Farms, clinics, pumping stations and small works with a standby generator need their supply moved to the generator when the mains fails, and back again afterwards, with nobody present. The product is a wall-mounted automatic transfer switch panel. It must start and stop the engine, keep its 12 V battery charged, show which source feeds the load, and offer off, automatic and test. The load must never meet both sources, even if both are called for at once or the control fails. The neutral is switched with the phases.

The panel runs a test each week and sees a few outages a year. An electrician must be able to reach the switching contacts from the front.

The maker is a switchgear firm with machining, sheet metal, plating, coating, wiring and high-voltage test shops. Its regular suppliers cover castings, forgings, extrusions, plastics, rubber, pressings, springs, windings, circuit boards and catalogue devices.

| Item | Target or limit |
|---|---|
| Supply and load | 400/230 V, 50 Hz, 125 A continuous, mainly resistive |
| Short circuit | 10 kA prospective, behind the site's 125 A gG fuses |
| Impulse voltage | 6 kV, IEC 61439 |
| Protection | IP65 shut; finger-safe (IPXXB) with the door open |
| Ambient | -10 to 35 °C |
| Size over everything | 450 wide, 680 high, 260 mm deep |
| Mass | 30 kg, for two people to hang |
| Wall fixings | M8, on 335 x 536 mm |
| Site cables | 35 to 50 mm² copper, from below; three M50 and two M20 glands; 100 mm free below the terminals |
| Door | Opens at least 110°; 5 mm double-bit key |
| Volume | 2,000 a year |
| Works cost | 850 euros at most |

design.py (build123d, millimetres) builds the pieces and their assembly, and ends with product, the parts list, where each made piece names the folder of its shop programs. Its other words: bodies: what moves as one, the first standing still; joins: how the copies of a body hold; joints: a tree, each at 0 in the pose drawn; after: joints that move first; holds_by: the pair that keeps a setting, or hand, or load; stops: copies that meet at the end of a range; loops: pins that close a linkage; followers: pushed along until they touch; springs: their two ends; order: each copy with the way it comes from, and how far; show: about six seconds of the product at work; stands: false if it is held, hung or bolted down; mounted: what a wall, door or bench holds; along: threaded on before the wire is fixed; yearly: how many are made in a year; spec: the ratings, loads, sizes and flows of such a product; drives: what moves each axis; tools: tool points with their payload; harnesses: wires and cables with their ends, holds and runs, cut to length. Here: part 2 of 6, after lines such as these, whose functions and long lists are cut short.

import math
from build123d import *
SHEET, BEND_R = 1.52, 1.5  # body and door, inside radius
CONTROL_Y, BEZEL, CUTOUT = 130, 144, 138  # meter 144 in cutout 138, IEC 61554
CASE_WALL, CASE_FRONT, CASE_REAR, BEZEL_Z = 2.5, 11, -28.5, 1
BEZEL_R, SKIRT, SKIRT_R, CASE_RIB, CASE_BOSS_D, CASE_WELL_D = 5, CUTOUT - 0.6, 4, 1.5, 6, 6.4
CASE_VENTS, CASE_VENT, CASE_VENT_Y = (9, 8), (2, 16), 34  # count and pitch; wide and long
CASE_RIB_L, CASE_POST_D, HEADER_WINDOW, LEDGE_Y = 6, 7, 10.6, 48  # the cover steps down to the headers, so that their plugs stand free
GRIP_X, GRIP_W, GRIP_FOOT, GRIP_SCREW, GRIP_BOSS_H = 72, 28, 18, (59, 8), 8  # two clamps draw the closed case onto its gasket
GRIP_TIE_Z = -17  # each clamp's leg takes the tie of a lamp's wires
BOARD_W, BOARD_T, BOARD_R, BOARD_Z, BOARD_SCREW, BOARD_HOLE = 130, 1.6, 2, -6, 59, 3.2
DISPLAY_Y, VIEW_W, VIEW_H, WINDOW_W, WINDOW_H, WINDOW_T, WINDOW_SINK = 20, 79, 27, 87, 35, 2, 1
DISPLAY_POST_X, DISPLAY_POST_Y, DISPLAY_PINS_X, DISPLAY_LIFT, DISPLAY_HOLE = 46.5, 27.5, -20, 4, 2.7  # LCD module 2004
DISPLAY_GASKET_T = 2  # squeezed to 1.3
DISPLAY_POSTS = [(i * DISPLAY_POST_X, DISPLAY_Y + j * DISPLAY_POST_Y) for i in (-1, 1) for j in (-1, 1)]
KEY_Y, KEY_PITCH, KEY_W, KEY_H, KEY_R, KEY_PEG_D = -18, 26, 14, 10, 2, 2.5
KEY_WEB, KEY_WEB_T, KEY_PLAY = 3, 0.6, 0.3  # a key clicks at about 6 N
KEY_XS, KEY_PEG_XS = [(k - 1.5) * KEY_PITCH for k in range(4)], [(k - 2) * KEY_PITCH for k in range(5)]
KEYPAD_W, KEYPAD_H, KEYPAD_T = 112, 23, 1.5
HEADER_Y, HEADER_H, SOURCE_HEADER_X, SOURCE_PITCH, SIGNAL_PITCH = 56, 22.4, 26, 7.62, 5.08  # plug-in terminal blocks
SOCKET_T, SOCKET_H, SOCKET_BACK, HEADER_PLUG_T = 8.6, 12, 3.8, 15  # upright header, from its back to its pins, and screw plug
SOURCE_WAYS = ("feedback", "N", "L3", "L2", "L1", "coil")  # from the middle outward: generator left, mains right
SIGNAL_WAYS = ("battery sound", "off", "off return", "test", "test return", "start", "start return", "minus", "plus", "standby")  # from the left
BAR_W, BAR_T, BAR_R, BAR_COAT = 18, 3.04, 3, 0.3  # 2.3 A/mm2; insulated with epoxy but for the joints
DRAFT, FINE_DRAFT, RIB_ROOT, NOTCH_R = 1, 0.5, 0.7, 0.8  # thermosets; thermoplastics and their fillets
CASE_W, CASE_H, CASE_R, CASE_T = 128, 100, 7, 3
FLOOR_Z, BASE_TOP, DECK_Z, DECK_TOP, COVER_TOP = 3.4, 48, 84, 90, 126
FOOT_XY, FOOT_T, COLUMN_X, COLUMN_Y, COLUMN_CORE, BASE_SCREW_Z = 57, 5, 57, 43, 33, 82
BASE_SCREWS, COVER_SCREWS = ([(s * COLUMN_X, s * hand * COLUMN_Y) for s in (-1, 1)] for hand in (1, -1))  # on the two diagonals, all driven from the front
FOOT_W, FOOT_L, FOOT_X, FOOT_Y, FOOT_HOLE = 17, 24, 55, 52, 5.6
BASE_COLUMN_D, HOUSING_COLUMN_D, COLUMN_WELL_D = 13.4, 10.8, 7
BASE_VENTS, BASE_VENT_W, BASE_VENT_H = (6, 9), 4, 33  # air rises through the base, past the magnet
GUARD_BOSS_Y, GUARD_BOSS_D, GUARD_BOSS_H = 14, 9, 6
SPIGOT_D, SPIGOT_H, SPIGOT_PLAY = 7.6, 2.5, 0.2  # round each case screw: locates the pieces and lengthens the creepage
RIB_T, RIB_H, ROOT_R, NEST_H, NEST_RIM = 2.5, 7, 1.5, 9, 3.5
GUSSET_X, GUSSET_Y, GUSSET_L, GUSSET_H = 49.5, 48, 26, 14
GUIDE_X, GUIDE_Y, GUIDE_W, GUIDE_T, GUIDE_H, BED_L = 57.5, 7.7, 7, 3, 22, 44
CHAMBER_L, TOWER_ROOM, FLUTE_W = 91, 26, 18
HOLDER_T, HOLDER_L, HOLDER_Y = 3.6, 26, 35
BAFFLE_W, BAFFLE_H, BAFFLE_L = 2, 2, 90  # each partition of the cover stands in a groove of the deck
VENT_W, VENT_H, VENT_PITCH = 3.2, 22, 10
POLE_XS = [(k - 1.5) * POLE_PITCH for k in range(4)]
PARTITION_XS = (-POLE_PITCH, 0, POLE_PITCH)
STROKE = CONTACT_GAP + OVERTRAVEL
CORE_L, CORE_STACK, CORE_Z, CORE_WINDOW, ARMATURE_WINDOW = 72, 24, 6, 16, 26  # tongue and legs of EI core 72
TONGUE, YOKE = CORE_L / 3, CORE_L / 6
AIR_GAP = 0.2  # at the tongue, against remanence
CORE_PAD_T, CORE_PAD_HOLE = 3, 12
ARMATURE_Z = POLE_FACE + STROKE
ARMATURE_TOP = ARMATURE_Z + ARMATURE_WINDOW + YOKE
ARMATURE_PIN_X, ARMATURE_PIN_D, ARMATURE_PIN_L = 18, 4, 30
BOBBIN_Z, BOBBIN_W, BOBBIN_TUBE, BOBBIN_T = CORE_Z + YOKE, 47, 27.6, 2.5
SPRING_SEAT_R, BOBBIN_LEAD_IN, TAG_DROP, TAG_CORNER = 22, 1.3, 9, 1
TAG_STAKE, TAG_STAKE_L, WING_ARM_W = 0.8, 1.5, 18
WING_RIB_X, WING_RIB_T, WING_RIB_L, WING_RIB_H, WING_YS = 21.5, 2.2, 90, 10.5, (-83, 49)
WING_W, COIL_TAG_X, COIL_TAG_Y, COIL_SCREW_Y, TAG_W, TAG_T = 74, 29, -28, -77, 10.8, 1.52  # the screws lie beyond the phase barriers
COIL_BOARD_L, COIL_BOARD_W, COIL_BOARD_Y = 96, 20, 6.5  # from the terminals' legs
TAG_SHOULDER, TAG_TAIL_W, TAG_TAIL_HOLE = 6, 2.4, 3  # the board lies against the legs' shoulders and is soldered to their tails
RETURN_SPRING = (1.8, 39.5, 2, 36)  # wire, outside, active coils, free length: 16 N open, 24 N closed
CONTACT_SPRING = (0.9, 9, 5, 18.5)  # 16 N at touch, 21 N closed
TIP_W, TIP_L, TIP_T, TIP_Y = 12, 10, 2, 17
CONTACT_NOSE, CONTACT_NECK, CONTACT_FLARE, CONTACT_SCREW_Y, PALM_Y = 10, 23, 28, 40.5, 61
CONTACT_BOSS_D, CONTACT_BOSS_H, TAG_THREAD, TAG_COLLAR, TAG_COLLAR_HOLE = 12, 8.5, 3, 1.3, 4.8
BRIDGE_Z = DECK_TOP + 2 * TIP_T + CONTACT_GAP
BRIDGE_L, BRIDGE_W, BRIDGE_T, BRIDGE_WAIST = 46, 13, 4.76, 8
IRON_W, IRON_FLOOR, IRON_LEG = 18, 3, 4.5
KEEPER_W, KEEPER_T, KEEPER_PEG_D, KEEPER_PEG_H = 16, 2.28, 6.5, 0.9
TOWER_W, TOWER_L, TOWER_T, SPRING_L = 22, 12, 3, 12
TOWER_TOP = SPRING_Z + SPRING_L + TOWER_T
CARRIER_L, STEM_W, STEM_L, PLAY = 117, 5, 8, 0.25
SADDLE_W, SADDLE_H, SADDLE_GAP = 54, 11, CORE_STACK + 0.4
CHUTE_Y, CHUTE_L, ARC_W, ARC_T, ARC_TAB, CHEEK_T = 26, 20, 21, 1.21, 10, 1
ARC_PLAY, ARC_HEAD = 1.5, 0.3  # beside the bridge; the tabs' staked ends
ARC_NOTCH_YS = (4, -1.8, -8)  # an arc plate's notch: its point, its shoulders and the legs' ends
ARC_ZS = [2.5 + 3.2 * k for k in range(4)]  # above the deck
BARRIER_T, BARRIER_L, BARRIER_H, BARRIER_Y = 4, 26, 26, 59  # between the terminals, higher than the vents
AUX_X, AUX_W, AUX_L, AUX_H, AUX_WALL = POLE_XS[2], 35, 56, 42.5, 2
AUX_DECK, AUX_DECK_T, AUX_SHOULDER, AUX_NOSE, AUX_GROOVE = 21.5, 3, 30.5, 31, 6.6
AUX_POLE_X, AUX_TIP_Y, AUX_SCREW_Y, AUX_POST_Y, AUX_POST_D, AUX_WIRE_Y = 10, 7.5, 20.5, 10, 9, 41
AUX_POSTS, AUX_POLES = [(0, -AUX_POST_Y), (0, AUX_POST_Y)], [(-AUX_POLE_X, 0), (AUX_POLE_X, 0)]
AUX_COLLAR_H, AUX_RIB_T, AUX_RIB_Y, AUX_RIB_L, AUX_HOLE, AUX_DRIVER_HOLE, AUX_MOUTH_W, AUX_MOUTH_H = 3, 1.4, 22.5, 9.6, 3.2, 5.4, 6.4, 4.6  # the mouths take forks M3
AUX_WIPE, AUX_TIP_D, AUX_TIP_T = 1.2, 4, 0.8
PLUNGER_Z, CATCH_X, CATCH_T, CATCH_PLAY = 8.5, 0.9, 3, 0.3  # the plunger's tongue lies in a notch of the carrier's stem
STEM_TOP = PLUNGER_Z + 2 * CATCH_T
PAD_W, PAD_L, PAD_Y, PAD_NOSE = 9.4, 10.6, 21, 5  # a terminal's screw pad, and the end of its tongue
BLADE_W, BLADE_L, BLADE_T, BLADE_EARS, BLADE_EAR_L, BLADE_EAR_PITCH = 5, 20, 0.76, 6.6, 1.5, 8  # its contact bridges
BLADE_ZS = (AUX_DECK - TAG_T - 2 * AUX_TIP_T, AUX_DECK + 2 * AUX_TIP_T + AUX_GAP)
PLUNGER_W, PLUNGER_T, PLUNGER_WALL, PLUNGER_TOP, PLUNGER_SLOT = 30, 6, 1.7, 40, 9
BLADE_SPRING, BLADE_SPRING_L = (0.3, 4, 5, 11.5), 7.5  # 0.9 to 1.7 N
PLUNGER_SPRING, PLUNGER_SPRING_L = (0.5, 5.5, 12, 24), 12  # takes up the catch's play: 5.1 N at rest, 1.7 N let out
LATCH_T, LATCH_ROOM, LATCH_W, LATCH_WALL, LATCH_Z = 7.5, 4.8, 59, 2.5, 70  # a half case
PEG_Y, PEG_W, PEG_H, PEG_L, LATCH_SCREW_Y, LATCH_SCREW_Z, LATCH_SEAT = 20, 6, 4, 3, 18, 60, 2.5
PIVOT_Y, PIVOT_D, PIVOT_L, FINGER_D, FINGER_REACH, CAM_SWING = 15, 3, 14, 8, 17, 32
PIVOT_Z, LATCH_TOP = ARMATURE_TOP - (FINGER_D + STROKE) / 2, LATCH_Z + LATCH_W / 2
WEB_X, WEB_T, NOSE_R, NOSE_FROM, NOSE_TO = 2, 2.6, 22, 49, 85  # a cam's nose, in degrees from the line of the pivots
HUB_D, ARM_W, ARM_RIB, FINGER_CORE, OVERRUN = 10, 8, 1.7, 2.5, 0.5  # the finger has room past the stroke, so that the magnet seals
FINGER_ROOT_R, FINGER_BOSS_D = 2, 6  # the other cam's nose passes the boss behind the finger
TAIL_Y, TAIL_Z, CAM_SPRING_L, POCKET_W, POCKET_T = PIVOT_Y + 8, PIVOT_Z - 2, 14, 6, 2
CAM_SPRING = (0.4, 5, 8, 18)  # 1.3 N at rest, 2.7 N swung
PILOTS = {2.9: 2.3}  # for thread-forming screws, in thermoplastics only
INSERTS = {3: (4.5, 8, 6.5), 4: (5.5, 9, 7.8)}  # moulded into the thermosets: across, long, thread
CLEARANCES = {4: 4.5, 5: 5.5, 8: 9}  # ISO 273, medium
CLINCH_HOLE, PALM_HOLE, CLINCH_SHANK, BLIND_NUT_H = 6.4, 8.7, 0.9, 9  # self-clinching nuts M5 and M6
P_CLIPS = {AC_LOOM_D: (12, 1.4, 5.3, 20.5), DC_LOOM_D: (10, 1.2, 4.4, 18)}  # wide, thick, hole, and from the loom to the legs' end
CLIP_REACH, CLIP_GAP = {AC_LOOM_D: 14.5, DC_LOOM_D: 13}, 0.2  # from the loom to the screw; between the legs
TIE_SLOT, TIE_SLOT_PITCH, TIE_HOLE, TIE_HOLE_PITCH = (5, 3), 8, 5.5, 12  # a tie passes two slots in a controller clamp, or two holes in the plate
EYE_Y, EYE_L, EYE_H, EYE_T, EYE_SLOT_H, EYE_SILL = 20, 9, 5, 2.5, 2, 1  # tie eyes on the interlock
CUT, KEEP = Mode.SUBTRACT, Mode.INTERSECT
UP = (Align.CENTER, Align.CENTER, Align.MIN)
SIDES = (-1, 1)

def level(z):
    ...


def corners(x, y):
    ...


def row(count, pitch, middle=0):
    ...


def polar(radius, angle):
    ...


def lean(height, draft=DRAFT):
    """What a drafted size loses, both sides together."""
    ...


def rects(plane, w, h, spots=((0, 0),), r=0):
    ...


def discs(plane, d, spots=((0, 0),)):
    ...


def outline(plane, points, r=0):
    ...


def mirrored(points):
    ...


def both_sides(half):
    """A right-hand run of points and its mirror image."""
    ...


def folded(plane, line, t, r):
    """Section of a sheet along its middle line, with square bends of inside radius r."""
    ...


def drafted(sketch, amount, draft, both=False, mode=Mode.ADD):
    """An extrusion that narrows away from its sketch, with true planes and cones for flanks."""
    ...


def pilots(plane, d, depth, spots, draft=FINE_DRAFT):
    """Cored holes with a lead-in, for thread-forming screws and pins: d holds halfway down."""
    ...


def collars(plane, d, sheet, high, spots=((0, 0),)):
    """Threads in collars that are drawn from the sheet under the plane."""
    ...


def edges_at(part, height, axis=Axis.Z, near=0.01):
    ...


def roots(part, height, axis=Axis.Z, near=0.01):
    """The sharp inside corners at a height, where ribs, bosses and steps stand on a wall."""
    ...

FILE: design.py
def make_cable_clamp(d):
    """The loom runs along y."""
    wide, thick, hole, end = P_CLIPS[d]
    m, upper = thick / 2, 1.5 * thick + CLIP_GAP
    loop, bend = d / 2 + m, 1 + m
    fall = math.degrees(math.asin((loop + m - upper - bend) / (loop + bend)))
    knee = polar(loop + bend, fall).X
    with BuildPart() as clamp:
        with BuildLine(Plane.XZ) as band:
            Line((end, m), (0, m))
            CenterArc((0, loop + m), loop, -90, -270 - fall)
            CenterArc((knee, upper + bend), bend, 180 - fall, 90 + fall)
            Line((knee, upper), (end, upper))
        sweep(rects(Plane.YZ.offset(end), wide, thick, [(0, m)]), band.line)
        with Locations((CLIP_REACH[d], 0)):
            Hole(hole / 2)
        fillet(clamp.edges().filter_by(Axis.Z).group_by(Axis.X)[-1], 0.4 * wide)
    return clamp.part


# ================================================================ controller
def make_controller_front():
    face, inside, screws = level(CASE_FRONT), level(CASE_FRONT - CASE_WALL), corners(BOARD_SCREW, BOARD_SCREW)
    deep, edge = CASE_FRONT - CASE_WALL - BOARD_Z, BOARD_W / 2
    with BuildPart() as front:
        drafted(rects(level(BEZEL_Z), BEZEL, BEZEL, r=BEZEL_R), CASE_WALL, DRAFT)
        drafted(rects(level(BEZEL_Z), SKIRT, SKIRT, r=SKIRT_R), CASE_FRONT - BEZEL_Z, DRAFT)
        fillet(edges_at(front, CASE_FRONT), 2)
        fillet(roots(front, BEZEL_Z + CASE_WALL), 1)
        drafted(rects(level(BEZEL_Z), SKIRT, SKIRT, r=SKIRT_R), BOARD_Z - BEZEL_Z, DRAFT)
        fillet(roots(front, BEZEL_Z), RIB_ROOT)
        drafted(rects(level(BOARD_Z), SKIRT - 2 * CASE_WALL, SKIRT - 2 * CASE_WALL, r=BOARD_R), deep, DRAFT, mode=CUT)
        drafted(discs(inside, CASE_BOSS_D, screws), -deep, FINE_DRAFT)
        ribs = [*corners(BOARD_SCREW, edge - 1), *corners(SOURCE_HEADER_X, edge - 1), (0, edge - 1)]  # tie the bosses, back the terminal blocks
        drafted(rects(inside, CASE_RIB, CASE_RIB_L, ribs), -deep, FINE_DRAFT)
        drafted(rects(inside, CASE_RIB_L, CASE_RIB, corners(edge - 1, BOARD_SCREW)), -deep, FINE_DRAFT)
        fillet(roots(front, BOARD_Z + deep / 2, near=0.2), NOTCH_R)
        fillet(edges_at(front, CASE_FRONT - CASE_WALL), RIB_ROOT)
        pilots(level(BOARD_Z), PILOTS[2.9], deep, screws)
        drafted(rects(inside, VIEW_W, VIEW_H, [(0, DISPLAY_Y)], r=1), CASE_WALL, DRAFT, mode=CUT)
        drafted(rects(face, WINDOW_W + 0.6, WINDOW_H + 0.6, [(0, DISPLAY_Y)], r=2), -WINDOW_SINK, DRAFT, mode=CUT)
        fillet(roots(front, CASE_FRONT - WINDOW_SINK), 0.25)
        drafted(rects(inside, KEY_W + 0.6, KEY_H + 0.6, [(x, KEY_Y) for x in KEY_XS], r=KEY_R + 0.3), CASE_WALL, DRAFT, mode=CUT)
        drafted(discs(inside, KEY_PEG_D, [(x, KEY_Y) for x in KEY_PEG_XS]), -KEY_PEG_D, DRAFT)
    return front.part


def make_controller_cover():
    """Its rim meets the front's skirt and four screws close the case, which passes through the door's cut-out."""
    rim, rear, inside, screws = level(BOARD_Z), level(CASE_REAR), level(CASE_REAR + CASE_WALL), corners(BOARD_SCREW, BOARD_SCREW)
    deep, posts = BOARD_Z - BOARD_T - CASE_REAR - CASE_WALL, [(s * KEY_PITCH, KEY_Y) for s in SIDES]
    wide, ledge_z, well = SKIRT - lean(BEZEL_Z - BOARD_Z), BOARD_Z - BOARD_T - SOCKET_H, SOCKET_H - CASE_WALL
    ledge, ends = level(ledge_z + CASE_WALL), [(0, s * 2 * LEDGE_Y) for s in SIDES]
    with BuildPart() as cover:
        for inset, mode in ((0, Mode.ADD), (CASE_WALL, CUT)):
            with BuildPart(mode=mode) as box:
                drafted(rects(rim, wide - 2 * inset, wide - 2 * inset, r=SKIRT_R - inset), CASE_REAR + inset - BOARD_Z, DRAFT)
                drafted(rects(rear.offset(inset), BEZEL, 2 * (LEDGE_Y + inset), ends), ledge_z - CASE_REAR, DRAFT, mode=CUT)
                fillet(roots(box, ledge_z + inset) + edges_at(box, CASE_REAR + inset).filter_by(Axis.X), 1.2)
                fillet(edges_at(box, CASE_REAR + inset).filter_by(Axis.Y), RIB_ROOT if inset else 1)
        drafted(discs(ledge, CASE_WELL_D + 4, screws), well, DRAFT)
        drafted(discs(inside, CASE_POST_D, corners(*GRIP_SCREW)), GRIP_BOSS_H, DRAFT)
        drafted(discs(inside, CASE_POST_D, posts), deep, FINE_DRAFT)  # hollow posts behind the keys
        drafted(discs(inside.offset(deep), CASE_POST_D - 2 * CASE_RIB, posts), -deep, FINE_DRAFT, mode=CUT)
        for z in (CASE_REAR, ledge_z):
            fillet(roots(cover, z + CASE_WALL), RIB_ROOT)
        drafted(discs(level(ledge_z), CASE_WELL_D, screws), well, DRAFT, mode=CUT)
        fillet(roots(cover, ledge_z + well), 0.25)
        with Locations(*screws):
            Hole(BOARD_HOLE / 2)
        pilots(rear, PILOTS[2.9], GRIP_BOSS_H + 0.5, corners(*GRIP_SCREW))
        drafted(rects(ledge, len(SOURCE_WAYS) * SOURCE_PITCH + 1.5, HEADER_WINDOW, [(s * SOURCE_HEADER_X, -HEADER_Y) for s in SIDES], r=NOTCH_R), -CASE_WALL, DRAFT, mode=CUT)
        drafted(rects(ledge, len(SIGNAL_WAYS) * SIGNAL_PITCH + 3.5, HEADER_WINDOW, [(0, HEADER_Y)], r=NOTCH_R), -CASE_WALL, DRAFT, mode=CUT)
        drafted(rects(inside, *CASE_VENT, [(x, s * CASE_VENT_Y) for x in row(*CASE_VENTS) for s in SIDES], r=0.9), -CASE_WALL, DRAFT, mode=CUT)
    return cover.part


def make_controller_clamp():
    """Screwed to the back of the case, its leg bears on the door."""
    back = CASE_REAR - SHEET / 2
    with BuildPart() as clamp:
        extrude(folded(Plane.XZ, [(GRIP_X - GRIP_FOOT, back), (GRIP_X, back), (GRIP_X, -SHEET)], SHEET, BEND_R), GRIP_W / 2, both=True)
        fillet(clamp.edges().filter_by(Axis.Z).group_by(Axis.X)[0], 3)
        with Locations(*corners(*GRIP_SCREW)[2:]):
            Hole(BOARD_HOLE / 2)
        extrude(rects(Plane.YZ.offset(GRIP_X), *TIE_SLOT, [(0, z) for z in row(2, TIE_SLOT_PITCH, GRIP_TIE_Z)], r=1), SHEET, both=True, mode=CUT)
    return clamp.part


def make_controller_gasket():
    with BuildPart() as gasket:
        with BuildSketch():
            RectangleRounded(BEZEL, BEZEL, BEZEL_R)
            RectangleRounded(CUTOUT, CUTOUT, SKIRT_R, mode=CUT)
        extrude(amount=1.5)
    return gasket.part


def make_controller_window():
    with BuildPart() as window:
        extrude(rects(Plane.XY, WINDOW_W, WINDOW_H, r=2), WINDOW_T)
    return window.part


def make_display_gasket():
    """Keeps dust from between the window and the display."""
    with BuildPart() as gasket:
        with BuildSketch():
            RectangleRounded(WINDOW_W, WINDOW_H, 2)
            RectangleRounded(VIEW_W, VIEW_H, 1, mode=CUT)
        extrude(amount=DISPLAY_GASKET_T)
    return gasket.part


def make_keypad():
    keys = [(x, 0) for x in KEY_XS]
    with BuildPart() as pad:
        drafted(rects(level(-KEYPAD_T), KEYPAD_W, KEYPAD_H, r=3), KEYPAD_T, DRAFT)
        drafted(rects(Plane.XY, KEY_W + 2 * KEY_WEB, KEY_H + 2 * KEY_WEB, keys, r=KEY_R + KEY_WEB), KEY_WEB_T - KEYPAD_T, 10, mode=CUT)  # each key hangs in a thin web
        drafted(rects(level(-KEYPAD_T), KEY_W, KEY_H, keys, r=KEY_R), KEYPAD_T + CASE_WALL + 1.5, DRAFT)
        fillet(pad.edges().group_by(Axis.Z)[-1], 0.8)
        drafted(rects(level(-KEYPAD_T), KEY_W - 2, KEY_H - 2, keys, r=1), KEYPAD_T + CASE_WALL + 0.3, DRAFT, mode=CUT)
        drafted(rects(level(CASE_WALL + 0.5), 1.2, KEY_H - 1, keys), KEY_PLAY - KEYPAD_T - CASE_WALL - 0.5, DRAFT)  # a rib presses the switch
        with Locations(*[(x, 0) for x in KEY_PEG_XS]):
            Hole(KEY_PEG_D / 2 + 0.05)
    return pad.part


def make_controller_board():
    with BuildPart() as board:
        extrude(rects(Plane.XY, BOARD_W, BOARD_W, r=BOARD_R), BOARD_T)
        with Locations(*corners(BOARD_SCREW, BOARD_SCREW)):
            Hole(BOARD_HOLE / 2)
        with Locations(*DISPLAY_POSTS):
            Hole(DISPLAY_HOLE / 2)
    return board.part


def make_display():
    """On the board's front face."""
    back, face = level(DISPLAY_LIFT), level(DISPLAY_LIFT + 9.2)
    with BuildPart() as display:
        extrude(rects(back, 98, 60), BOARD_T)
        extrude(rects(face, 96.8, 39.5), -7.6)
        extrude(rects(face, 77, 25.2), -0.5, mode=CUT)
        extrude(discs(back, 16, [(s * 19.6, -2) for s in SIDES]), -2)  # its chips
        extrude(rects(Plane.XY, 40.6, 2.5, [(DISPLAY_PINS_X, DISPLAY_POST_Y)]), DISPLAY_LIFT)  # 16 pins
        with Locations(*corners(DISPLAY_POST_X, DISPLAY_POST_Y)):
            Hole(1.5)
    return display.part


def make_key_switch():
    with BuildPart() as switch:
        Box(6, 6, 3.5, align=UP)
        Cylinder(1.75, 13, align=UP)
    return switch.part


def make_header(ways, pitch):
    wide, middle = len(ways) * pitch, [(0, SOCKET_T / 2 - SOCKET_BACK)]
    with BuildPart() as header:
        extrude(rects(Plane.XY, wide, SOCKET_T, middle), SOCKET_H)
        extrude(rects(level(SOCKET_H), wide - 2, SOCKET_T - 2, middle), -8, mode=CUT)
    return header.part


def make_header_plug(ways, pitch):
    """In its header; the screws face +y."""
    xs, wide, face = row(len(ways), pitch), len(ways) * pitch, HEADER_PLUG_T - SOCKET_BACK
    with BuildPart() as plug:
        extrude(rects(level(SOCKET_H), wide - 2, SOCKET_T - 2, [(0, SOCKET_T / 2 - SOCKET_BACK)]), -8)
        extrude(rects(level(SOCKET_H), wide, HEADER_PLUG_T, [(0, face - HEADER_PLUG_T / 2)]), HEADER_H - SOCKET_H)
        extrude(rects(level(HEADER_H), 3, 4, [(x, 0) for x in xs]), -4, mode=CUT)
        extrude(discs(Plane.XZ.offset(-face), 3.5, [(x, HEADER_H - 5) for x in xs]), 2, mode=CUT)
    return plug.part


# ================================================================ contactor
def case_plan(z, inset=0):
    """Base, housing and cover share one drafted outside."""
    less = lean(z) + 2 * inset
    return rects(level(z), CASE_W - less, CASE_H - less, r=CASE_R - less / 2)


def at_poles(y=0):
    return [(x, s * y) for x in POLE_XS for s in (SIDES if y else (1,))]


def datum(inserts):
    """A moulding's origin lies level with its inserts' faces. Its tool takes the shrinkage from there, so that they come out flush."""
    return Pos(0, 0, inserts[0].position.Z)


def about_datum(part, inserts):
    with BuildPart() as piece:
        add(datum(inserts).inverse() * part)
    return piece.part


def make_contactor_base():
    columns, floor, top = corners(COLUMN_X, COLUMN_Y), level(FLOOR_Z), level(BASE_TOP)
    with BuildPart() as base:
        drafted(case_plan(0), BASE_TOP, DRAFT)
        drafted(rects(Plane.XY, FOOT_W, FOOT_L, corners(FOOT_X, FOOT_Y), r=3), FOOT_T, DRAFT)
        for x, y in corners(GUSSET_X, GUSSET_Y):
            loft([rects(level(FOOT_T), RIB_T + 0.6, GUSSET_L, [(x, y)]), rects(level(FOOT_T + GUSSET_H), RIB_T, 2, [(x, y)])])
        drafted(rects(Plane.XY, BARRIER_T, BARRIER_L, [(s * COIL_TAG_X, 1 - PALM_Y) for s in SIDES], r=1.5), BASE_TOP - BOBBIN_T, DRAFT)  # bear the push of a driver on the coil's screws
        drafted(case_plan(BASE_TOP, CASE_T), FLOOR_Z - BASE_TOP, DRAFT, mode=CUT)
        fillet(edges_at(base, FLOOR_Z), ROOT_R)
        drafted(discs(Plane.XY, BASE_COLUMN_D, columns), BASE_TOP, DRAFT)
        drafted(rects(floor, CORE_L + 2 * NEST_RIM, CORE_STACK + 2 * NEST_RIM, r=3), NEST_H, DRAFT)  # nest of the core, ribbed to the walls
        drafted(rects(floor, RIB_T, CASE_H - CASE_T, [(s * TONGUE, 0) for s in SIDES]), RIB_H, DRAFT)
        drafted(rects(floor, CASE_W - CASE_T, RIB_T), RIB_H, DRAFT)
        drafted(rects(floor.offset(NEST_H), CORE_L + 0.6, CORE_STACK + 0.6), -NEST_H, DRAFT, mode=CUT)
        drafted(rects(floor.offset(NEST_H), CORE_L + 2, CORE_STACK + 2), -2, 30, mode=CUT)
        drafted(rects(top, WING_W + 0.4, CASE_H + 2), -BOBBIN_T, DRAFT, mode=CUT)  # seats of the bobbin's wings
        drafted(rects(top, 12, PEG_W + 0.3, corners(CASE_W / 2, PEG_Y)), -PEG_H, DRAFT, mode=CUT)  # for the interlock's pegs
        drafted(discs(top, SPIGOT_D + SPIGOT_PLAY, columns), -SPIGOT_H - SPIGOT_PLAY, DRAFT, mode=CUT)
        drafted(rects(top, BASE_VENT_W, 4 * CASE_T, [(x, s * CASE_H / 2) for x in row(*BASE_VENTS) for s in SIDES]), -BASE_VENT_H, DRAFT, mode=CUT)
        drafted(discs(top, INSERTS[4][0], COVER_SCREWS), COLUMN_CORE + CASE_T - BASE_TOP, DRAFT, mode=CUT)
        add([place * insert_body(4) for place in BASE_INSERTS], mode=CUT)
        drafted(discs(Plane.XY, COLUMN_WELL_D, columns), COLUMN_CORE, DRAFT, mode=CUT)
        drafted(discs(level(FOOT_T), FOOT_HOLE, corners(FOOT_XY, FOOT_XY)), -FOOT_T, DRAFT, mode=CUT)
    return about_datum(base.part, BASE_INSERTS)


def make_contact_housing():
    columns, rim, under, deck = corners(COLUMN_X, COLUMN_Y), level(BASE_TOP), level(DECK_Z), level(DECK_TOP)
    with BuildPart() as housing:
        drafted(case_plan(BASE_TOP), DECK_TOP - BASE_TOP, DRAFT)
        drafted(case_plan(BASE_TOP, CASE_T), DECK_Z - BASE_TOP, DRAFT, mode=CUT)
        fillet(edges_at(housing, DECK_Z), 1)
        drafted(discs(under, HOUSING_COLUMN_D, columns), BASE_TOP - DECK_Z, DRAFT)
        drafted(discs(rim, SPIGOT_D, columns), -SPIGOT_H, DRAFT)
        drafted(rects(under, GUIDE_W, GUIDE_T, corners(GUIDE_X, GUIDE_Y)), -GUIDE_H, DRAFT)  # guides of the carrier's ends
        drafted(discs(under, CONTACT_BOSS_D, at_poles(CONTACT_SCREW_Y)), -CONTACT_BOSS_H, DRAFT)  # closed over the live inserts
        drafted(rects(under, HOLDER_T, HOLDER_L, [(0, s * HOLDER_Y) for s in SIDES], r=1.2), BASE_TOP - DECK_Z, DRAFT)  # hold bobbin and core against the contact springs
        drafted(rects(rim, 12, FINGER_D + 4, [(s * CASE_W / 2, 0) for s in SIDES]), ARMATURE_TOP + 1 - BASE_TOP, DRAFT, mode=CUT)  # for the interlock's finger
        drafted(rects(rim, TAG_W + 0.4, 12, [(s * COIL_TAG_X, -CASE_H / 2) for s in SIDES]), TAG_T, DRAFT, mode=CUT)
        drafted(rects(deck, BAR_W + 0.3, BED_L + 0.4, at_poles(CONTACT_NOSE + BED_L / 2), r=1.5), -BAR_T, DRAFT, mode=CUT)  # beds of the fixed contacts
        drafted(rects(deck, BAFFLE_W + 0.4, BAFFLE_L + 1, [(x, 0) for x in PARTITION_XS], r=1), -BAFFLE_H - SPIGOT_PLAY, DRAFT, mode=CUT)
        drafted(rects(under, TOWER_W + 2 * PLAY + 0.2, TOWER_L + 2 * PLAY + 0.2, at_poles()), DECK_TOP - DECK_Z, DRAFT, mode=CUT)
        drafted(rects(under, TOWER_W + 2 * NOTCH_R + 0.2, TOWER_L + 2 * NOTCH_R + 0.2, at_poles()), 1.2, 30, mode=CUT)  # leads the towers in
        drafted(discs(deck, SPIGOT_D + SPIGOT_PLAY, COVER_SCREWS), -SPIGOT_H - SPIGOT_PLAY, DRAFT, mode=CUT)
        drafted(discs(deck, SPIGOT_D + SPIGOT_PLAY, BASE_SCREWS), BASE_SCREW_Z - DECK_TOP, DRAFT, mode=CUT)
        drafted(discs(level(BASE_SCREW_Z), 5.1, BASE_SCREWS), BASE_TOP - SPIGOT_H - BASE_SCREW_Z, FINE_DRAFT, mode=CUT)
        add([place * insert_body(4) for place in HOUSING_INSERTS], mode=CUT)
    return about_datum(housing.part, HOUSING_INSERTS)

def make_arc_cover():
    room, rim, top = COVER_TOP - CASE_T - DECK_TOP, level(DECK_TOP), level(COVER_TOP)
    bosses, columns, posts = corners(COLUMN_X, GUARD_BOSS_Y), corners(COLUMN_X, COLUMN_Y), [(AUX_X, y) for _, y in AUX_POSTS]
    with BuildPart() as cover:
        drafted(case_plan(DECK_TOP), COVER_TOP - DECK_TOP, DRAFT)
        flutes = [(s * CASE_W / 2, y) for s in SIDES for y in row(3, 2 * GUARD_BOSS_Y)]
        drafted(rects(top, 2 * CASE_R, FLUTE_W, flutes, r=3), -room, DRAFT, mode=CUT)  # keep the end walls even
        drafted(discs(top, GUARD_BOSS_D, bosses), GUARD_BOSS_H, DRAFT)
        drafted(rects(rim, BARRIER_T, BARRIER_L, [(x, s * BARRIER_Y) for x in PARTITION_XS for s in SIDES], r=1.2), BARRIER_H, DRAFT)
        drafted(rects(rim, ARC_W, CHAMBER_L, at_poles(), r=1.5), room, DRAFT, mode=CUT)  # a chamber for each pole
        drafted(rects(rim, TOWER_W + 2.6, TOWER_ROOM, at_poles(), r=1.2), room, DRAFT, mode=CUT)
        drafted(rects(rim, ARC_W + 2 * CHEEK_T + 1.4, CHUTE_L + 1.4, at_poles(CHUTE_Y)), room, DRAFT, mode=CUT)
        vents = [(x + s * VENT_PITCH / 2, y) for x, y in at_poles(CASE_H / 2 - CASE_T) for s in SIDES]
        drafted(rects(rim, VENT_W, 8, vents), VENT_H, DRAFT, mode=CUT)
        drafted(rects(rim, BAFFLE_W, BAFFLE_L, [(x, 0) for x in PARTITION_XS], r=0.8), -BAFFLE_H, DRAFT)
        drafted(discs(rim, SPIGOT_D, columns), -SPIGOT_H, DRAFT)
        drafted(rects(top, STEM_W + 0.8, STEM_L + 0.8, at_poles()[1:3]), -CASE_T, DRAFT, mode=CUT)
        drafted(discs(top, AUX_POST_D, posts), AUX_DECK - AUX_DECK_T, DRAFT)
        add([place * insert_body(3) for place in COVER_INSERTS], mode=CUT)
        drafted(discs(top, 5.1, columns), DECK_TOP - SPIGOT_H - COVER_TOP, FINE_DRAFT, mode=CUT)
    return about_datum(cover.part, COVER_INSERTS)


def make_core_pad():
    with BuildPart() as pad:
        extrude(rects(Plane.XY, CORE_L, CORE_STACK, r=2), CORE_PAD_T)
        with GridLocations(CORE_L / 3, 1, 3, 1):  # room to bulge
            Hole(CORE_PAD_HOLE / 2)
    return pad.part


def make_core():
    with BuildPart() as core:
        with BuildSketch(Plane.XZ):
            Rectangle(CORE_L, YOKE + CORE_WINDOW, align=(Align.CENTER, Align.MIN))
            with Locations(*[(s * CORE_L / 4, YOKE + CORE_WINDOW) for s in SIDES]):
                Rectangle(YOKE, 2 * CORE_WINDOW, mode=CUT)
        extrude(amount=CORE_STACK / 2, both=True)
    return core.part


def make_armature():
    with BuildPart() as armature:
        with BuildSketch(Plane.XZ):
            Rectangle(CORE_L, YOKE + ARMATURE_WINDOW, align=(Align.CENTER, Align.MIN))
            with GridLocations(CORE_L / 2, 1, 2, 1):
                Rectangle(YOKE, 2 * ARMATURE_WINDOW, mode=CUT)
            Rectangle(TONGUE + 2, 2 * AIR_GAP, mode=CUT)
            with Locations(*[(s * ARMATURE_PIN_X, ARMATURE_WINDOW + YOKE / 2) for s in SIDES]):
                Circle(ARMATURE_PIN_D / 2, mode=CUT)
        extrude(amount=CORE_STACK / 2, both=True)
    return armature.part


def bobbin_tube(z):
    """Crowned, so that the mould's slides draw off along x; the wire bends over round corners."""
    half, end = BOBBIN_TUBE / 2, BOBBIN_TUBE / 2 - 0.15
    with BuildSketch(level(z)) as tube:
        Polygon(*both_sides([(0, -half), (half, -end), (half, end), (0, half)]), align=None)
        fillet([corner for corner in tube.vertices() if abs(corner.X) > 1], 1.2)
    return tube.sketch


def make_bobbin():
    under, top = BASE_TOP - BOBBIN_T, level(BASE_TOP)
    room, middle = under - BOBBIN_Z - BOBBIN_T, (BASE_TOP + BOBBIN_Z) / 2
    with BuildPart() as bobbin:
        extrude(rects(level(BOBBIN_Z), BOBBIN_W, BOBBIN_W, r=4), under - BOBBIN_Z)
        waist, wing, (start, end) = BOBBIN_W / 2, WING_W / 2, WING_YS
        arm = [(wing - WING_ARM_W, -end), (wing - WING_ARM_W, start), (wing, start)]
        plan = [*arm, (wing, -waist), (waist, -waist), (waist, waist), (wing, waist), (wing, end)]
        extrude(outline(level(under), both_sides(plan), r=2), BOBBIN_T)
        for s in SIDES:
            drafted(rects(Plane.YZ.offset(s * waist), BOBBIN_W + 2, room, [(0, middle)]), -s * waist, FINE_DRAFT, mode=CUT)
        extrude(bobbin_tube(BOBBIN_Z), under - BOBBIN_Z)
        drafted(rects(top, WING_RIB_T, WING_RIB_L, [(s * WING_RIB_X, 0) for s in SIDES], r=0.9), WING_RIB_H, FINE_DRAFT)
        fillet(roots(bobbin, BASE_TOP), RIB_ROOT)
        with BuildSketch(top):  # seat of the return spring
            Circle(SPRING_SEAT_R)
            Circle(RETURN_SPRING[1] / 2 + 0.4, mode=CUT)
        extrude(amount=2)
        drafted(rects(top, TONGUE + 0.9, CORE_STACK + 0.9), BOBBIN_Z - BASE_TOP, FINE_DRAFT, mode=CUT)  # EI bobbin 72
        for mouth, depth in ((top, -BOBBIN_LEAD_IN), (level(BOBBIN_Z), BOBBIN_LEAD_IN)):
            drafted(rects(mouth, TONGUE + 1.9, CORE_STACK + 1.9), depth, 30, mode=CUT)
        extrude(rects(top, TAG_W + 0.2, TAG_T + 0.2, [(s * COIL_TAG_X, COIL_TAG_Y) for s in SIDES]), -BOBBIN_T, mode=CUT)
        extrude(rects(top, TAG_W + 0.2, 2, [(s * COIL_TAG_X, COIL_TAG_Y - 1.2) for s in SIDES]), -1.3, mode=CUT)
        extrude(discs(top, TAG_COLLAR_HOLE, [(s * COIL_TAG_X, COIL_SCREW_Y) for s in SIDES]), -BOBBIN_T, mode=CUT)
    return bobbin.part


def make_coil():
    start = BOBBIN_Z + BOBBIN_T + PLAY
    length = BASE_TOP - BOBBIN_T - PLAY - start
    with BuildPart() as coil:
        extrude(rects(level(start), BOBBIN_W - 2, BOBBIN_W - 2, r=8.5), length)
        extrude(bobbin_tube(start), length, mode=CUT)
    return coil.part


def coil_tag():
    with BuildPart() as tag:
        line = [(COIL_SCREW_Y - TAG_W / 2, TAG_T / 2), (COIL_TAG_Y, TAG_T / 2), (COIL_TAG_Y, -TAG_DROP)]
        extrude(folded(Plane.YZ, line, TAG_T, 1.3), TAG_W / 2, both=True)
        extrude(rects(level(-TAG_SHOULDER), TAG_W, 2 * TAG_T, [(x, COIL_TAG_Y) for x in row(2, TAG_W + TAG_TAIL_W)]), -TAG_DROP, mode=CUT)
        chamfer(tag.edges().filter_by(Axis.Z).group_by(Axis.Y)[0], TAG_CORNER)
        collars(-Plane.XY, TAG_THREAD, TAG_T, TAG_COLLAR, [(0, -COIL_SCREW_Y)])
    return tag.part


def make_coil_terminal():
    """An ear is staked out of each edge, under the bobbin's wing."""
    edge, root, middle = TAG_W / 2, -BOBBIN_T - TAG_STAKE_L, Plane.XZ.offset(-COIL_TAG_Y)
    ear, notch = [(edge, root), (edge + TAG_STAKE, -BOBBIN_T), (edge, -BOBBIN_T)], [(edge, root), (edge - TAG_STAKE, root), (edge, root - TAG_STAKE_L)]
    with BuildPart() as tag:
        add(coil_tag())
        for points, mode in ((ear, Mode.ADD), (mirrored(ear), Mode.ADD), (notch, CUT), (mirrored(notch), CUT)):
            extrude(outline(middle, points), TAG_T / 2, both=True, mode=mode)
    return tag.part


def make_coil_board():
    """About the middle between the coil's terminals."""
    with BuildPart() as board:
        extrude(rects(Plane.XY, COIL_BOARD_L, COIL_BOARD_W, [(0, COIL_BOARD_Y)], r=BOARD_R), BOARD_T)
        with GridLocations(2 * COIL_TAG_X, 1, 2, 1):
            Hole(TAG_TAIL_HOLE / 2)
    return board.part


def coil_spring(sizes, fitted):
    wire, outside = sizes[:2]
    return make_washer(outside - 2 * wire, outside, fitted)


def make_return_spring():
    return coil_spring(RETURN_SPRING, ARMATURE_Z + ARMATURE_WINDOW - BASE_TOP)


def make_contact_spring():
    return coil_spring(CONTACT_SPRING, SPRING_L)


def make_bridge_iron():
    """The bridge lies on z = 0."""
    with BuildPart() as iron:
        with BuildSketch(Plane.XZ):
            with Locations((0, (IRON_LEG - IRON_FLOOR) / 2)):
                RectangleRounded(IRON_W, IRON_FLOOR + IRON_LEG, 0.4)
            Rectangle(BRIDGE_WAIST + 2 * PLAY, IRON_LEG, align=(Align.CENTER, Align.MIN), mode=CUT)
        extrude(amount=TOWER_L / 2, both=True)
    return iron.part


def make_carrier():
    def band(w, z0, z1, xs=(0,), r=0, y=0):
        return rects(Plane.XZ.offset(y), w, z1 - z0, [(x, (z0 + z1) / 2) for x in xs], r)

    half, ceiling, window, notch = TOWER_L / 2, TOWER_TOP - TOWER_T, KEEPER_W + 0.6, COVER_TOP + PLUNGER_Z
    with BuildPart() as carrier:
        drafted(band(CARRIER_L, ARMATURE_TOP, DECK_Z, r=0.8), half, FINE_DRAFT, both=True)  # either end works the interlock
        drafted(band(TOWER_W, DECK_Z - 2, TOWER_TOP, POLE_XS, r=1.5), half, FINE_DRAFT, both=True)
        fillet(roots(carrier, DECK_Z, near=0.2), NOTCH_R)
        drafted(band(SADDLE_W, ARMATURE_TOP - SADDLE_H, DECK_Z, r=1.5), ARMATURE_PIN_L / 2, FINE_DRAFT, both=True)
        for x, top in ((POLE_XS[1], STROKE), (AUX_X, STEM_TOP)):  # position flag, auxiliary drive
            drafted(band(STEM_W, TOWER_TOP - 2, COVER_TOP + top, [x], r=0.8), STEM_L / 2, FINE_DRAFT, both=True)
        fillet(roots(carrier, TOWER_TOP, near=0.2), NOTCH_R)
        drafted(rects(level(ARMATURE_TOP - SADDLE_H), SADDLE_W + 6, SADDLE_GAP), SADDLE_H, FINE_DRAFT, mode=CUT)
        for y in (-half, half):  # a bridge goes in through the window, and its waist drops into the iron
            drafted(band(window, BRIDGE_Z - 1, ceiling + 0.05, POLE_XS, 1, y), -y, FINE_DRAFT, mode=CUT)
            drafted(band(window, DECK_Z - 0.4, BRIDGE_Z - IRON_FLOOR - TOWER_T, POLE_XS[::3], 1.5, y), -y, FINE_DRAFT, mode=CUT)
            drafted(band(window, DECK_Z + 0.1, BRIDGE_Z - IRON_FLOOR - TOWER_T, POLE_XS[1:3], 1.5, y), -y, FINE_DRAFT, mode=CUT)
            drafted(band(STEM_W, notch - CATCH_PLAY, notch + CATCH_T + CATCH_PLAY, [AUX_X + CATCH_X - 2 * PLAY + STEM_W / 2], 0.4, y), -y, FINE_DRAFT, mode=CUT)
        add([place * make_bridge_iron() for place in IRONS], mode=CUT)
        pilots(Plane.XZ.offset(-ARMATURE_PIN_L / 2), ARMATURE_PIN_D + 0.2, ARMATURE_PIN_L, [(s * ARMATURE_PIN_X, ARMATURE_TOP - YOKE / 2) for s in SIDES], draft=0)
        extrude(band(5, ceiling - 1.2, ceiling + 1, POLE_XS, 0.6), 2, both=True)  # nibs in the springs
    return carrier.part


def make_fixed_contact():
    with BuildPart() as contact:
        plan = [(TIP_W / 2 + 1, CONTACT_NOSE), (TIP_W / 2 + 1, CONTACT_NECK), (BAR_W / 2, CONTACT_FLARE), (BAR_W / 2, PALM_Y + BAR_W / 2)]
        extrude(outline(Plane.XY, both_sides(plan), r=2), BAR_T)
        with Locations((0, CONTACT_SCREW_Y)):
            Hole(CLEARANCES[4] / 2)
        with Locations((0, PALM_Y)):
            Hole(PALM_HOLE / 2)
    return contact.part


def make_contact_bridge():
    """Its shoulders stand astride the iron in the carrier."""
    shoulder = TOWER_L / 2 + 0.4
    end = [(BRIDGE_WAIST / 2, shoulder), (BRIDGE_W / 2, shoulder), (BRIDGE_W / 2, BRIDGE_L / 2)]
    with BuildPart() as bridge:
        extrude(outline(Plane.XY, both_sides([(x, -y) for x, y in reversed(end)] + end), r=1), BRIDGE_T)
    return bridge.part


def make_bridge_keeper():
    with BuildPart() as keeper:
        extrude(rects(Plane.XY, KEEPER_W, TOWER_L + 1, r=1.2), KEEPER_T)
        extrude(discs(level(KEEPER_T), KEEPER_PEG_D), KEEPER_PEG_H)  # half-sheared peg in the spring
        extrude(discs(Plane.XY, KEEPER_PEG_D), KEEPER_PEG_H, mode=CUT)
    return keeper.part


def make_contact_tip():
    with BuildPart() as tip:
        extrude(rects(Plane.XY, TIP_W, TIP_L, r=1), TIP_T)
        chamfer(tip.edges().group_by(Axis.Z)[-1], 0.4)
    return tip.part


def arc_plate_blank(tail):
    side, end, notch = ARC_W / 2, CHUTE_L / 2, BRIDGE_W / 2 + ARC_PLAY
    point, shoulder, toe = ARC_NOTCH_YS
    with BuildPart() as plate:
        plan = [(0, point), (notch, shoulder), (notch, toe), (side, toe), (side, end)]  # the notch draws the arc in
        extrude(outline(Plane.XY, both_sides(plan), r=1), ARC_T)
        extrude(rects(Plane.XY, 2 * (CHEEK_T + tail), ARC_TAB, [(s * side, 0) for s in SIDES], r=0.4), ARC_T)
    return plate.part


def make_arc_plate():
    with BuildPart() as plate:
        add(arc_plate_blank(ARC_HEAD))
        heads = [(x, ARC_T / 2) for x in row(2, ARC_W + 2 * CHEEK_T + ARC_HEAD)]
        extrude(rects(Plane.XZ, ARC_HEAD, ARC_T + 2 * ARC_HEAD, heads), ARC_TAB / 2 - 0.5, both=True)
    return plate.part


def make_chute_cheek():
    high = COVER_TOP - CASE_T - DECK_TOP
    with BuildPart() as cheek:
        extrude(rects(Plane.YZ, CHUTE_L, high, [(0, high / 2)], r=1), CHEEK_T / 2, both=True)
        extrude(rects(Plane.YZ, ARC_TAB + 0.2, ARC_T + 0.1, [(0, z + ARC_T / 2) for z in ARC_ZS]), CHEEK_T, both=True, mode=CUT)
    return cheek.part


# ================================================================ auxiliary switch
def auxiliary_plan(z, inset=0):
    less = lean(z, FINE_DRAFT) + 2 * inset
    return rects(level(z), AUX_W - less, AUX_L - less, r=3 - less / 2)


def make_auxiliary_body():
    under, deck = level(AUX_DECK - AUX_DECK_T), level(AUX_DECK)
    with BuildPart() as body:
        drafted(auxiliary_plan(0), AUX_DECK, FINE_DRAFT)
        drafted(auxiliary_plan(0, AUX_WALL), AUX_DECK - AUX_DECK_T, FINE_DRAFT, mode=CUT)
        drafted(discs(under, AUX_POST_D + 2.6, AUX_POSTS), -AUX_COLLAR_H, FINE_DRAFT)  # collars on the arc cover's posts
        drafted(rects(under, AUX_RIB_T, AUX_RIB_L, [(0, s * AUX_RIB_Y) for s in SIDES], r=0.5), -RIB_H, FINE_DRAFT)  # between the two circuits' screws
        fillet(roots(body, AUX_DECK - AUX_DECK_T - RIB_H / 2), NOTCH_R)
        fillet(edges_at(body, AUX_DECK - AUX_DECK_T), RIB_ROOT)
        drafted(discs(under.offset(-AUX_COLLAR_H), AUX_POST_D - 0.3, AUX_POSTS), AUX_COLLAR_H, DRAFT, mode=CUT)
        drafted(discs(deck, AUX_HOLE, AUX_POSTS), -AUX_DECK_T, FINE_DRAFT, mode=CUT)
        drafted(rects(deck, PAD_W + 0.3, PAD_L + 0.3, corners(AUX_POLE_X, PAD_Y), r=1), -TAG_T, FINE_DRAFT, mode=CUT)  # beds of the terminals
        drafted(rects(deck, BLADE_EARS + 1, 2 * PAD_Y, AUX_POLES), -TAG_T, FINE_DRAFT, mode=CUT)
        drafted(discs(deck, TAG_COLLAR_HOLE, corners(AUX_POLE_X, AUX_SCREW_Y)), -AUX_DECK_T, FINE_DRAFT, mode=CUT)
        drafted(rects(deck, BLADE_EARS + 1, BLADE_L + 1.6, AUX_POLES), -AUX_DECK_T, FINE_DRAFT, mode=CUT)
        drafted(rects(deck, PLUNGER_W + 2 * PLAY, PLUNGER_T + 2 * PLAY), -AUX_DECK_T - 1, FINE_DRAFT, mode=CUT)
    return body.part


def make_auxiliary_lid():
    """A housing for each circuit, joined across the plunger; its walls hold the terminals in their beds."""
    rim, top, room = level(AUX_DECK), level(AUX_H), AUX_H - AUX_WALL - AUX_DECK
    terminals, chamber = corners(AUX_POLE_X, AUX_SCREW_Y), PAD_W + 0.6
    with BuildPart() as lid:
        drafted(auxiliary_plan(AUX_DECK), AUX_H - AUX_DECK, FINE_DRAFT)
        drafted(rects(top, AUX_W + 2, AUX_L - AUX_NOSE, [(0, s * AUX_L / 2) for s in SIDES]), AUX_SHOULDER - AUX_H, FINE_DRAFT, mode=CUT)
        fillet(roots(lid, AUX_SHOULDER), RIB_ROOT)
        drafted(rects(top, AUX_GROOVE, AUX_L - PLUNGER_T - 2 * AUX_WALL, [(0, s * AUX_L / 2) for s in SIDES], r=2), -room, FINE_DRAFT, mode=CUT)
        fillet(roots(lid, AUX_DECK + AUX_WALL), 0.4)
        with BuildPart(mode=CUT) as chambers:
            drafted(rects(rim, chamber, AUX_NOSE - 2 * AUX_WALL, AUX_POLES, r=1.2), room, FINE_DRAFT)
            drafted(rects(rim, chamber, chamber, terminals, r=1.2), AUX_SHOULDER - AUX_WALL - AUX_DECK, FINE_DRAFT)
            fillet(edges_at(chambers, AUX_H - AUX_WALL) + edges_at(chambers, AUX_SHOULDER - AUX_WALL), RIB_ROOT)
        drafted(rects(rim, PLUNGER_W + 3 * PLAY, PLUNGER_T + 3 * PLAY, r=0.7), room, FINE_DRAFT, mode=CUT)
        drafted(discs(rim.offset(room), 3), -3, 3)  # nib in the spring
        drafted(discs(level(AUX_SHOULDER), AUX_DRIVER_HOLE, terminals), -AUX_WALL, FINE_DRAFT, mode=CUT)  # the driver passes, the screw and a finger don't
        drafted(rects(rim, AUX_MOUTH_W, 4 * AUX_WALL, corners(AUX_POLE_X, AUX_L / 2)), AUX_MOUTH_H, FINE_DRAFT, mode=CUT)
        drafted(discs(rim.offset(AUX_WALL), AUX_HOLE, AUX_POSTS), -AUX_WALL, FINE_DRAFT, mode=CUT)
    return lid.part


def make_auxiliary_plunger():
    """Hooked on the carrier's stem, which drives it both ways. Each blade goes in through a wide window and moves into the narrow one."""
    def window(w, x, start, end):
        for y in (-half, half):
            drafted(rects(Plane.XZ.offset(y), w, abs(end - start), [(x, (start + end) / 2)], r=0.3), -y, FINE_DRAFT, mode=CUT)

    half, seat = PLUNGER_T / 2, AUX_H - AUX_WALL - PLUNGER_SPRING_L
    with BuildPart() as plunger:
        drafted(rects(Plane.XZ, PLUNGER_W, PLUNGER_TOP - PLUNGER_Z, [(0, (PLUNGER_TOP + PLUNGER_Z) / 2)], r=1), half, FINE_DRAFT, both=True)
        for start, end in ((PLUNGER_Z + CATCH_T, STEM_TOP + 0.05), (STEM_TOP + AUX_WALL, seat - AUX_WALL), (seat, AUX_H)):
            window(PLUNGER_SLOT, 0, start, end)
        window(PLUNGER_SLOT / 2 + CATCH_X, (CATCH_X - PLUNGER_SLOT / 2) / 2, 0, STEM_TOP - 1)  # the stem's head goes in beside the tongue
        extrude(rects(Plane.XZ, 2.8, 4, [(0, seat + 1)], r=0.8), 1.3, both=True)  # nibs in the springs
        for s, blade, wipe, foot in zip(SIDES, BLADE_ZS, (AUX_WIPE, 0), (PLUNGER_TOP, PLUNGER_Z)):
            x, ledge, floor = s * AUX_POLE_X, blade - s * wipe, blade + s * (BLADE_T + BLADE_SPRING_L)
            window(BLADE_W + 0.6, x, ledge, floor - s)
            window(BLADE_EARS + 0.3, x, ledge + s * 2 * AUX_WIPE, floor)
            window(BLADE_EARS + 0.3, x, ledge - s * PLUNGER_WALL, foot + s * PLUNGER_WALL)
            extrude(rects(Plane.XZ, 2.2, 4.6, [(x, floor - s * 1.3)], r=0.8), 1.1, both=True)
    return plunger.part


def make_auxiliary_contact():
    with BuildPart() as terminal:
        plan = [(BLADE_W / 2, PAD_NOSE), (BLADE_W / 2, PAD_Y - PAD_L / 2), (PAD_W / 2, PAD_Y - PAD_L / 2), (PAD_W / 2, PAD_Y + PAD_L / 2)]
        extrude(outline(Plane.XY, both_sides(plan), r=1), TAG_T)
        collars(-Plane.XY, TAG_THREAD, TAG_T, TAG_COLLAR, [(0, -AUX_SCREW_Y)])
    return terminal.part


def make_auxiliary_blade():
    with BuildPart() as blade:
        with BuildSketch() as blank:
            RectangleRounded(BLADE_W, BLADE_L, 1)
            with GridLocations(1, BLADE_EAR_PITCH, 1, 2):  # ears astride the plunger
                Rectangle(BLADE_EARS, BLADE_EAR_L)
            fillet(blank.vertices().filter_by_position(Axis.Y, -AUX_TIP_Y, AUX_TIP_Y), 0.38)
        extrude(amount=BLADE_T)
    return blade.part


def make_auxiliary_tip():
    with BuildPart() as tip:
        Cylinder(AUX_TIP_D / 2, AUX_TIP_T, align=UP)
        chamfer(tip.edges().group_by(Axis.Z)[-1], 0.2)
    return tip.part


def make_blade_spring():
    return coil_spring(BLADE_SPRING, BLADE_SPRING_L)


def make_plunger_spring():
    return coil_spring(PLUNGER_SPRING, PLUNGER_SPRING_L)


# ================================================================ interlock
def make_interlock_half():
    floor, outside, seat = Plane.YZ.offset(LATCH_ROOM), Plane.YZ.offset(LATCH_T), TAIL_Z + CAM_SPRING_L
    through, pilot = [(LATCH_SCREW_Y, LATCH_SCREW_Z)], [(-LATCH_SCREW_Y, LATCH_SCREW_Z)]
    room, cheek, pivots = LATCH_W - 2 * LATCH_WALL, TAIL_Y - (POCKET_W + POCKET_T) / 2, [(s * PIVOT_Y, PIVOT_Z) for s in SIDES]
    with BuildPart() as half:
        drafted(rects(Plane.YZ, LATCH_W, LATCH_W, [(0, LATCH_Z)], r=4), LATCH_T, DRAFT)
        drafted(rects(Plane.YZ, room, room, [(0, LATCH_Z)], r=1.5), LATCH_ROOM, DRAFT, mode=CUT)
        drafted(discs(floor, 9, through), -LATCH_ROOM, DRAFT)
        drafted(discs(floor, 6.5, pilot), -LATCH_ROOM, DRAFT)
        fillet(edges_at(half, LATCH_T, Axis.X), 1.5)
        drafted(rects(floor, 1.5 * POCKET_W, POCKET_T, [(TAIL_Y, seat + POCKET_T / 2)]), -LATCH_ROOM, FINE_DRAFT)  # pocket of the spring
        drafted(rects(floor, POCKET_T, POCKET_W + POCKET_T, [(cheek, seat - POCKET_T / 2)]), -LATCH_ROOM, FINE_DRAFT)
        drafted(rects(floor, POCKET_T, POCKET_W, [(-TAIL_Y, seat - POCKET_W / 2)]), 0.8 - LATCH_ROOM, FINE_DRAFT)  # shuts the other half's pocket
        fillet(roots(half, LATCH_ROOM / 2, Axis.X, near=0.1), NOTCH_R)
        fillet(edges_at(half, LATCH_ROOM, Axis.X), RIB_ROOT)
        drafted(rects(outside, PEG_W, PEG_H, [(s * PEG_Y, BASE_TOP - PEG_H / 2) for s in SIDES]), PEG_L, DRAFT)
        extrude(rects(floor, FINGER_D + 2, STROKE + FINGER_D + OVERRUN, [(0, PIVOT_Z - OVERRUN / 2)], r=2), LATCH_T, mode=CUT)  # its ends stop the finger
        chamfer(half.edges(Select.LAST).filter_by_position(Axis.X, 0, LATCH_ROOM + 0.01), FINGER_ROOT_R - 0.5)  # clears the finger's root
        drafted(discs(outside, 7, pivots), 0.5, 30)
        pilots(floor, PIVOT_D + 0.1, PIVOT_L / 2 + 0.1 - LATCH_ROOM, pivots, draft=0)  # blind: the pins are captive
        drafted(discs(outside, 6, through), LATCH_SEAT - LATCH_T, DRAFT, mode=CUT)
        extrude(discs(Plane.YZ, 3.2, through), LATCH_T, mode=CUT)
        pilots(Plane.YZ, PILOTS[2.9], LATCH_T, pilot)
        drafted(rects(Plane.YZ, EYE_L, EYE_H + 2, [(s * EYE_Y, LATCH_TOP + EYE_H / 2 - 1) for s in SIDES], r=1.5), EYE_T, DRAFT)  # eyes for the control wires' ties
        fillet(roots(half, LATCH_TOP, near=0.1), RIB_ROOT)
        drafted(rects(Plane.YZ.offset(EYE_T), TIE_SLOT[0], EYE_SLOT_H, [(s * EYE_Y, LATCH_TOP + EYE_SILL + EYE_SLOT_H / 2) for s in SIDES], r=0.5), -EYE_T, DRAFT, mode=CUT)
    return half.part


def make_interlock_cam():
    """About its pivot. The carrier presses the finger down, and the nose swings across the path of the other cam's nose."""
    def sector(inner):
        with BuildSketch(web) as sketch:
            Polygon((0, 0), polar(2 * NOSE_R, 180 - NOSE_TO), polar(2 * NOSE_R, 180 - NOSE_FROM), align=None)
            Circle(NOSE_R, mode=KEEP)
            Circle(inner, mode=CUT)
        return sketch.sketch

    web, finger, tail, seat = Plane.YZ.offset(WEB_X), (-PIVOT_Y, STROKE / 2), TAIL_Y - PIVOT_Y, TAIL_Z - PIVOT_Z
    heel, toe = Vector(0, 0.5 - HUB_D / 2), Vector(finger) - Vector(1, 1) * (FINGER_D / 2 + FINGER_ROOT_R + 0.5)
    with BuildPart() as cam:
        extrude(outline(web, [(0, 0), polar(NOSE_R, 180 - NOSE_FROM), toe + Vector(0, ARM_W), toe, heel]), WEB_T)
        extrude(sector(2), WEB_T)
        drafted(sector(NOSE_R - 3), 0.3 - 2 * WEB_X, FINE_DRAFT)
        drafted(discs(web, HUB_D), WEB_T, FINE_DRAFT)
        drafted(discs(web, HUB_D), -2 * WEB_X - WEB_T, FINE_DRAFT)
        extrude(outline(web, [heel, toe, toe + Vector(0, ARM_W - 1), heel + Vector(0, ARM_W)]), -ARM_RIB)  # bears the magnet's pull when it is locked out
        drafted(discs(web, FINGER_D, [finger]), FINGER_REACH - WEB_X, FINE_DRAFT)
        fillet(roots(cam, WEB_X + WEB_T, Axis.X), FINGER_ROOT_R)
        drafted(discs(web, FINGER_BOSS_D, [finger]), -ARM_RIB, FINE_DRAFT)
        drafted(outline(web, [(1, seat), (1, seat - 2.5), (tail + 2.5, seat - 2), (tail + 2.5, seat)]), WEB_T, FINE_DRAFT, both=True)
        extrude(rects(web, 2.4, 3, [(tail, seat + 0.5)], r=1), 1.4, both=True)  # nib in the spring
        for s, end in zip(SIDES, (FINGER_REACH, WEB_X - ARM_RIB)):
            drafted(discs(Plane.YZ.offset(end), FINGER_CORE, [finger]), s * 3 * FINGER_CORE, FINE_DRAFT, mode=CUT)
        extrude(discs(Plane.YZ, PIVOT_D + 0.2), LATCH_T, both=True, mode=CUT)
    return cam.part


def make_cam_spring():
    return coil_spring(CAM_SPRING, CAM_SPRING_L)
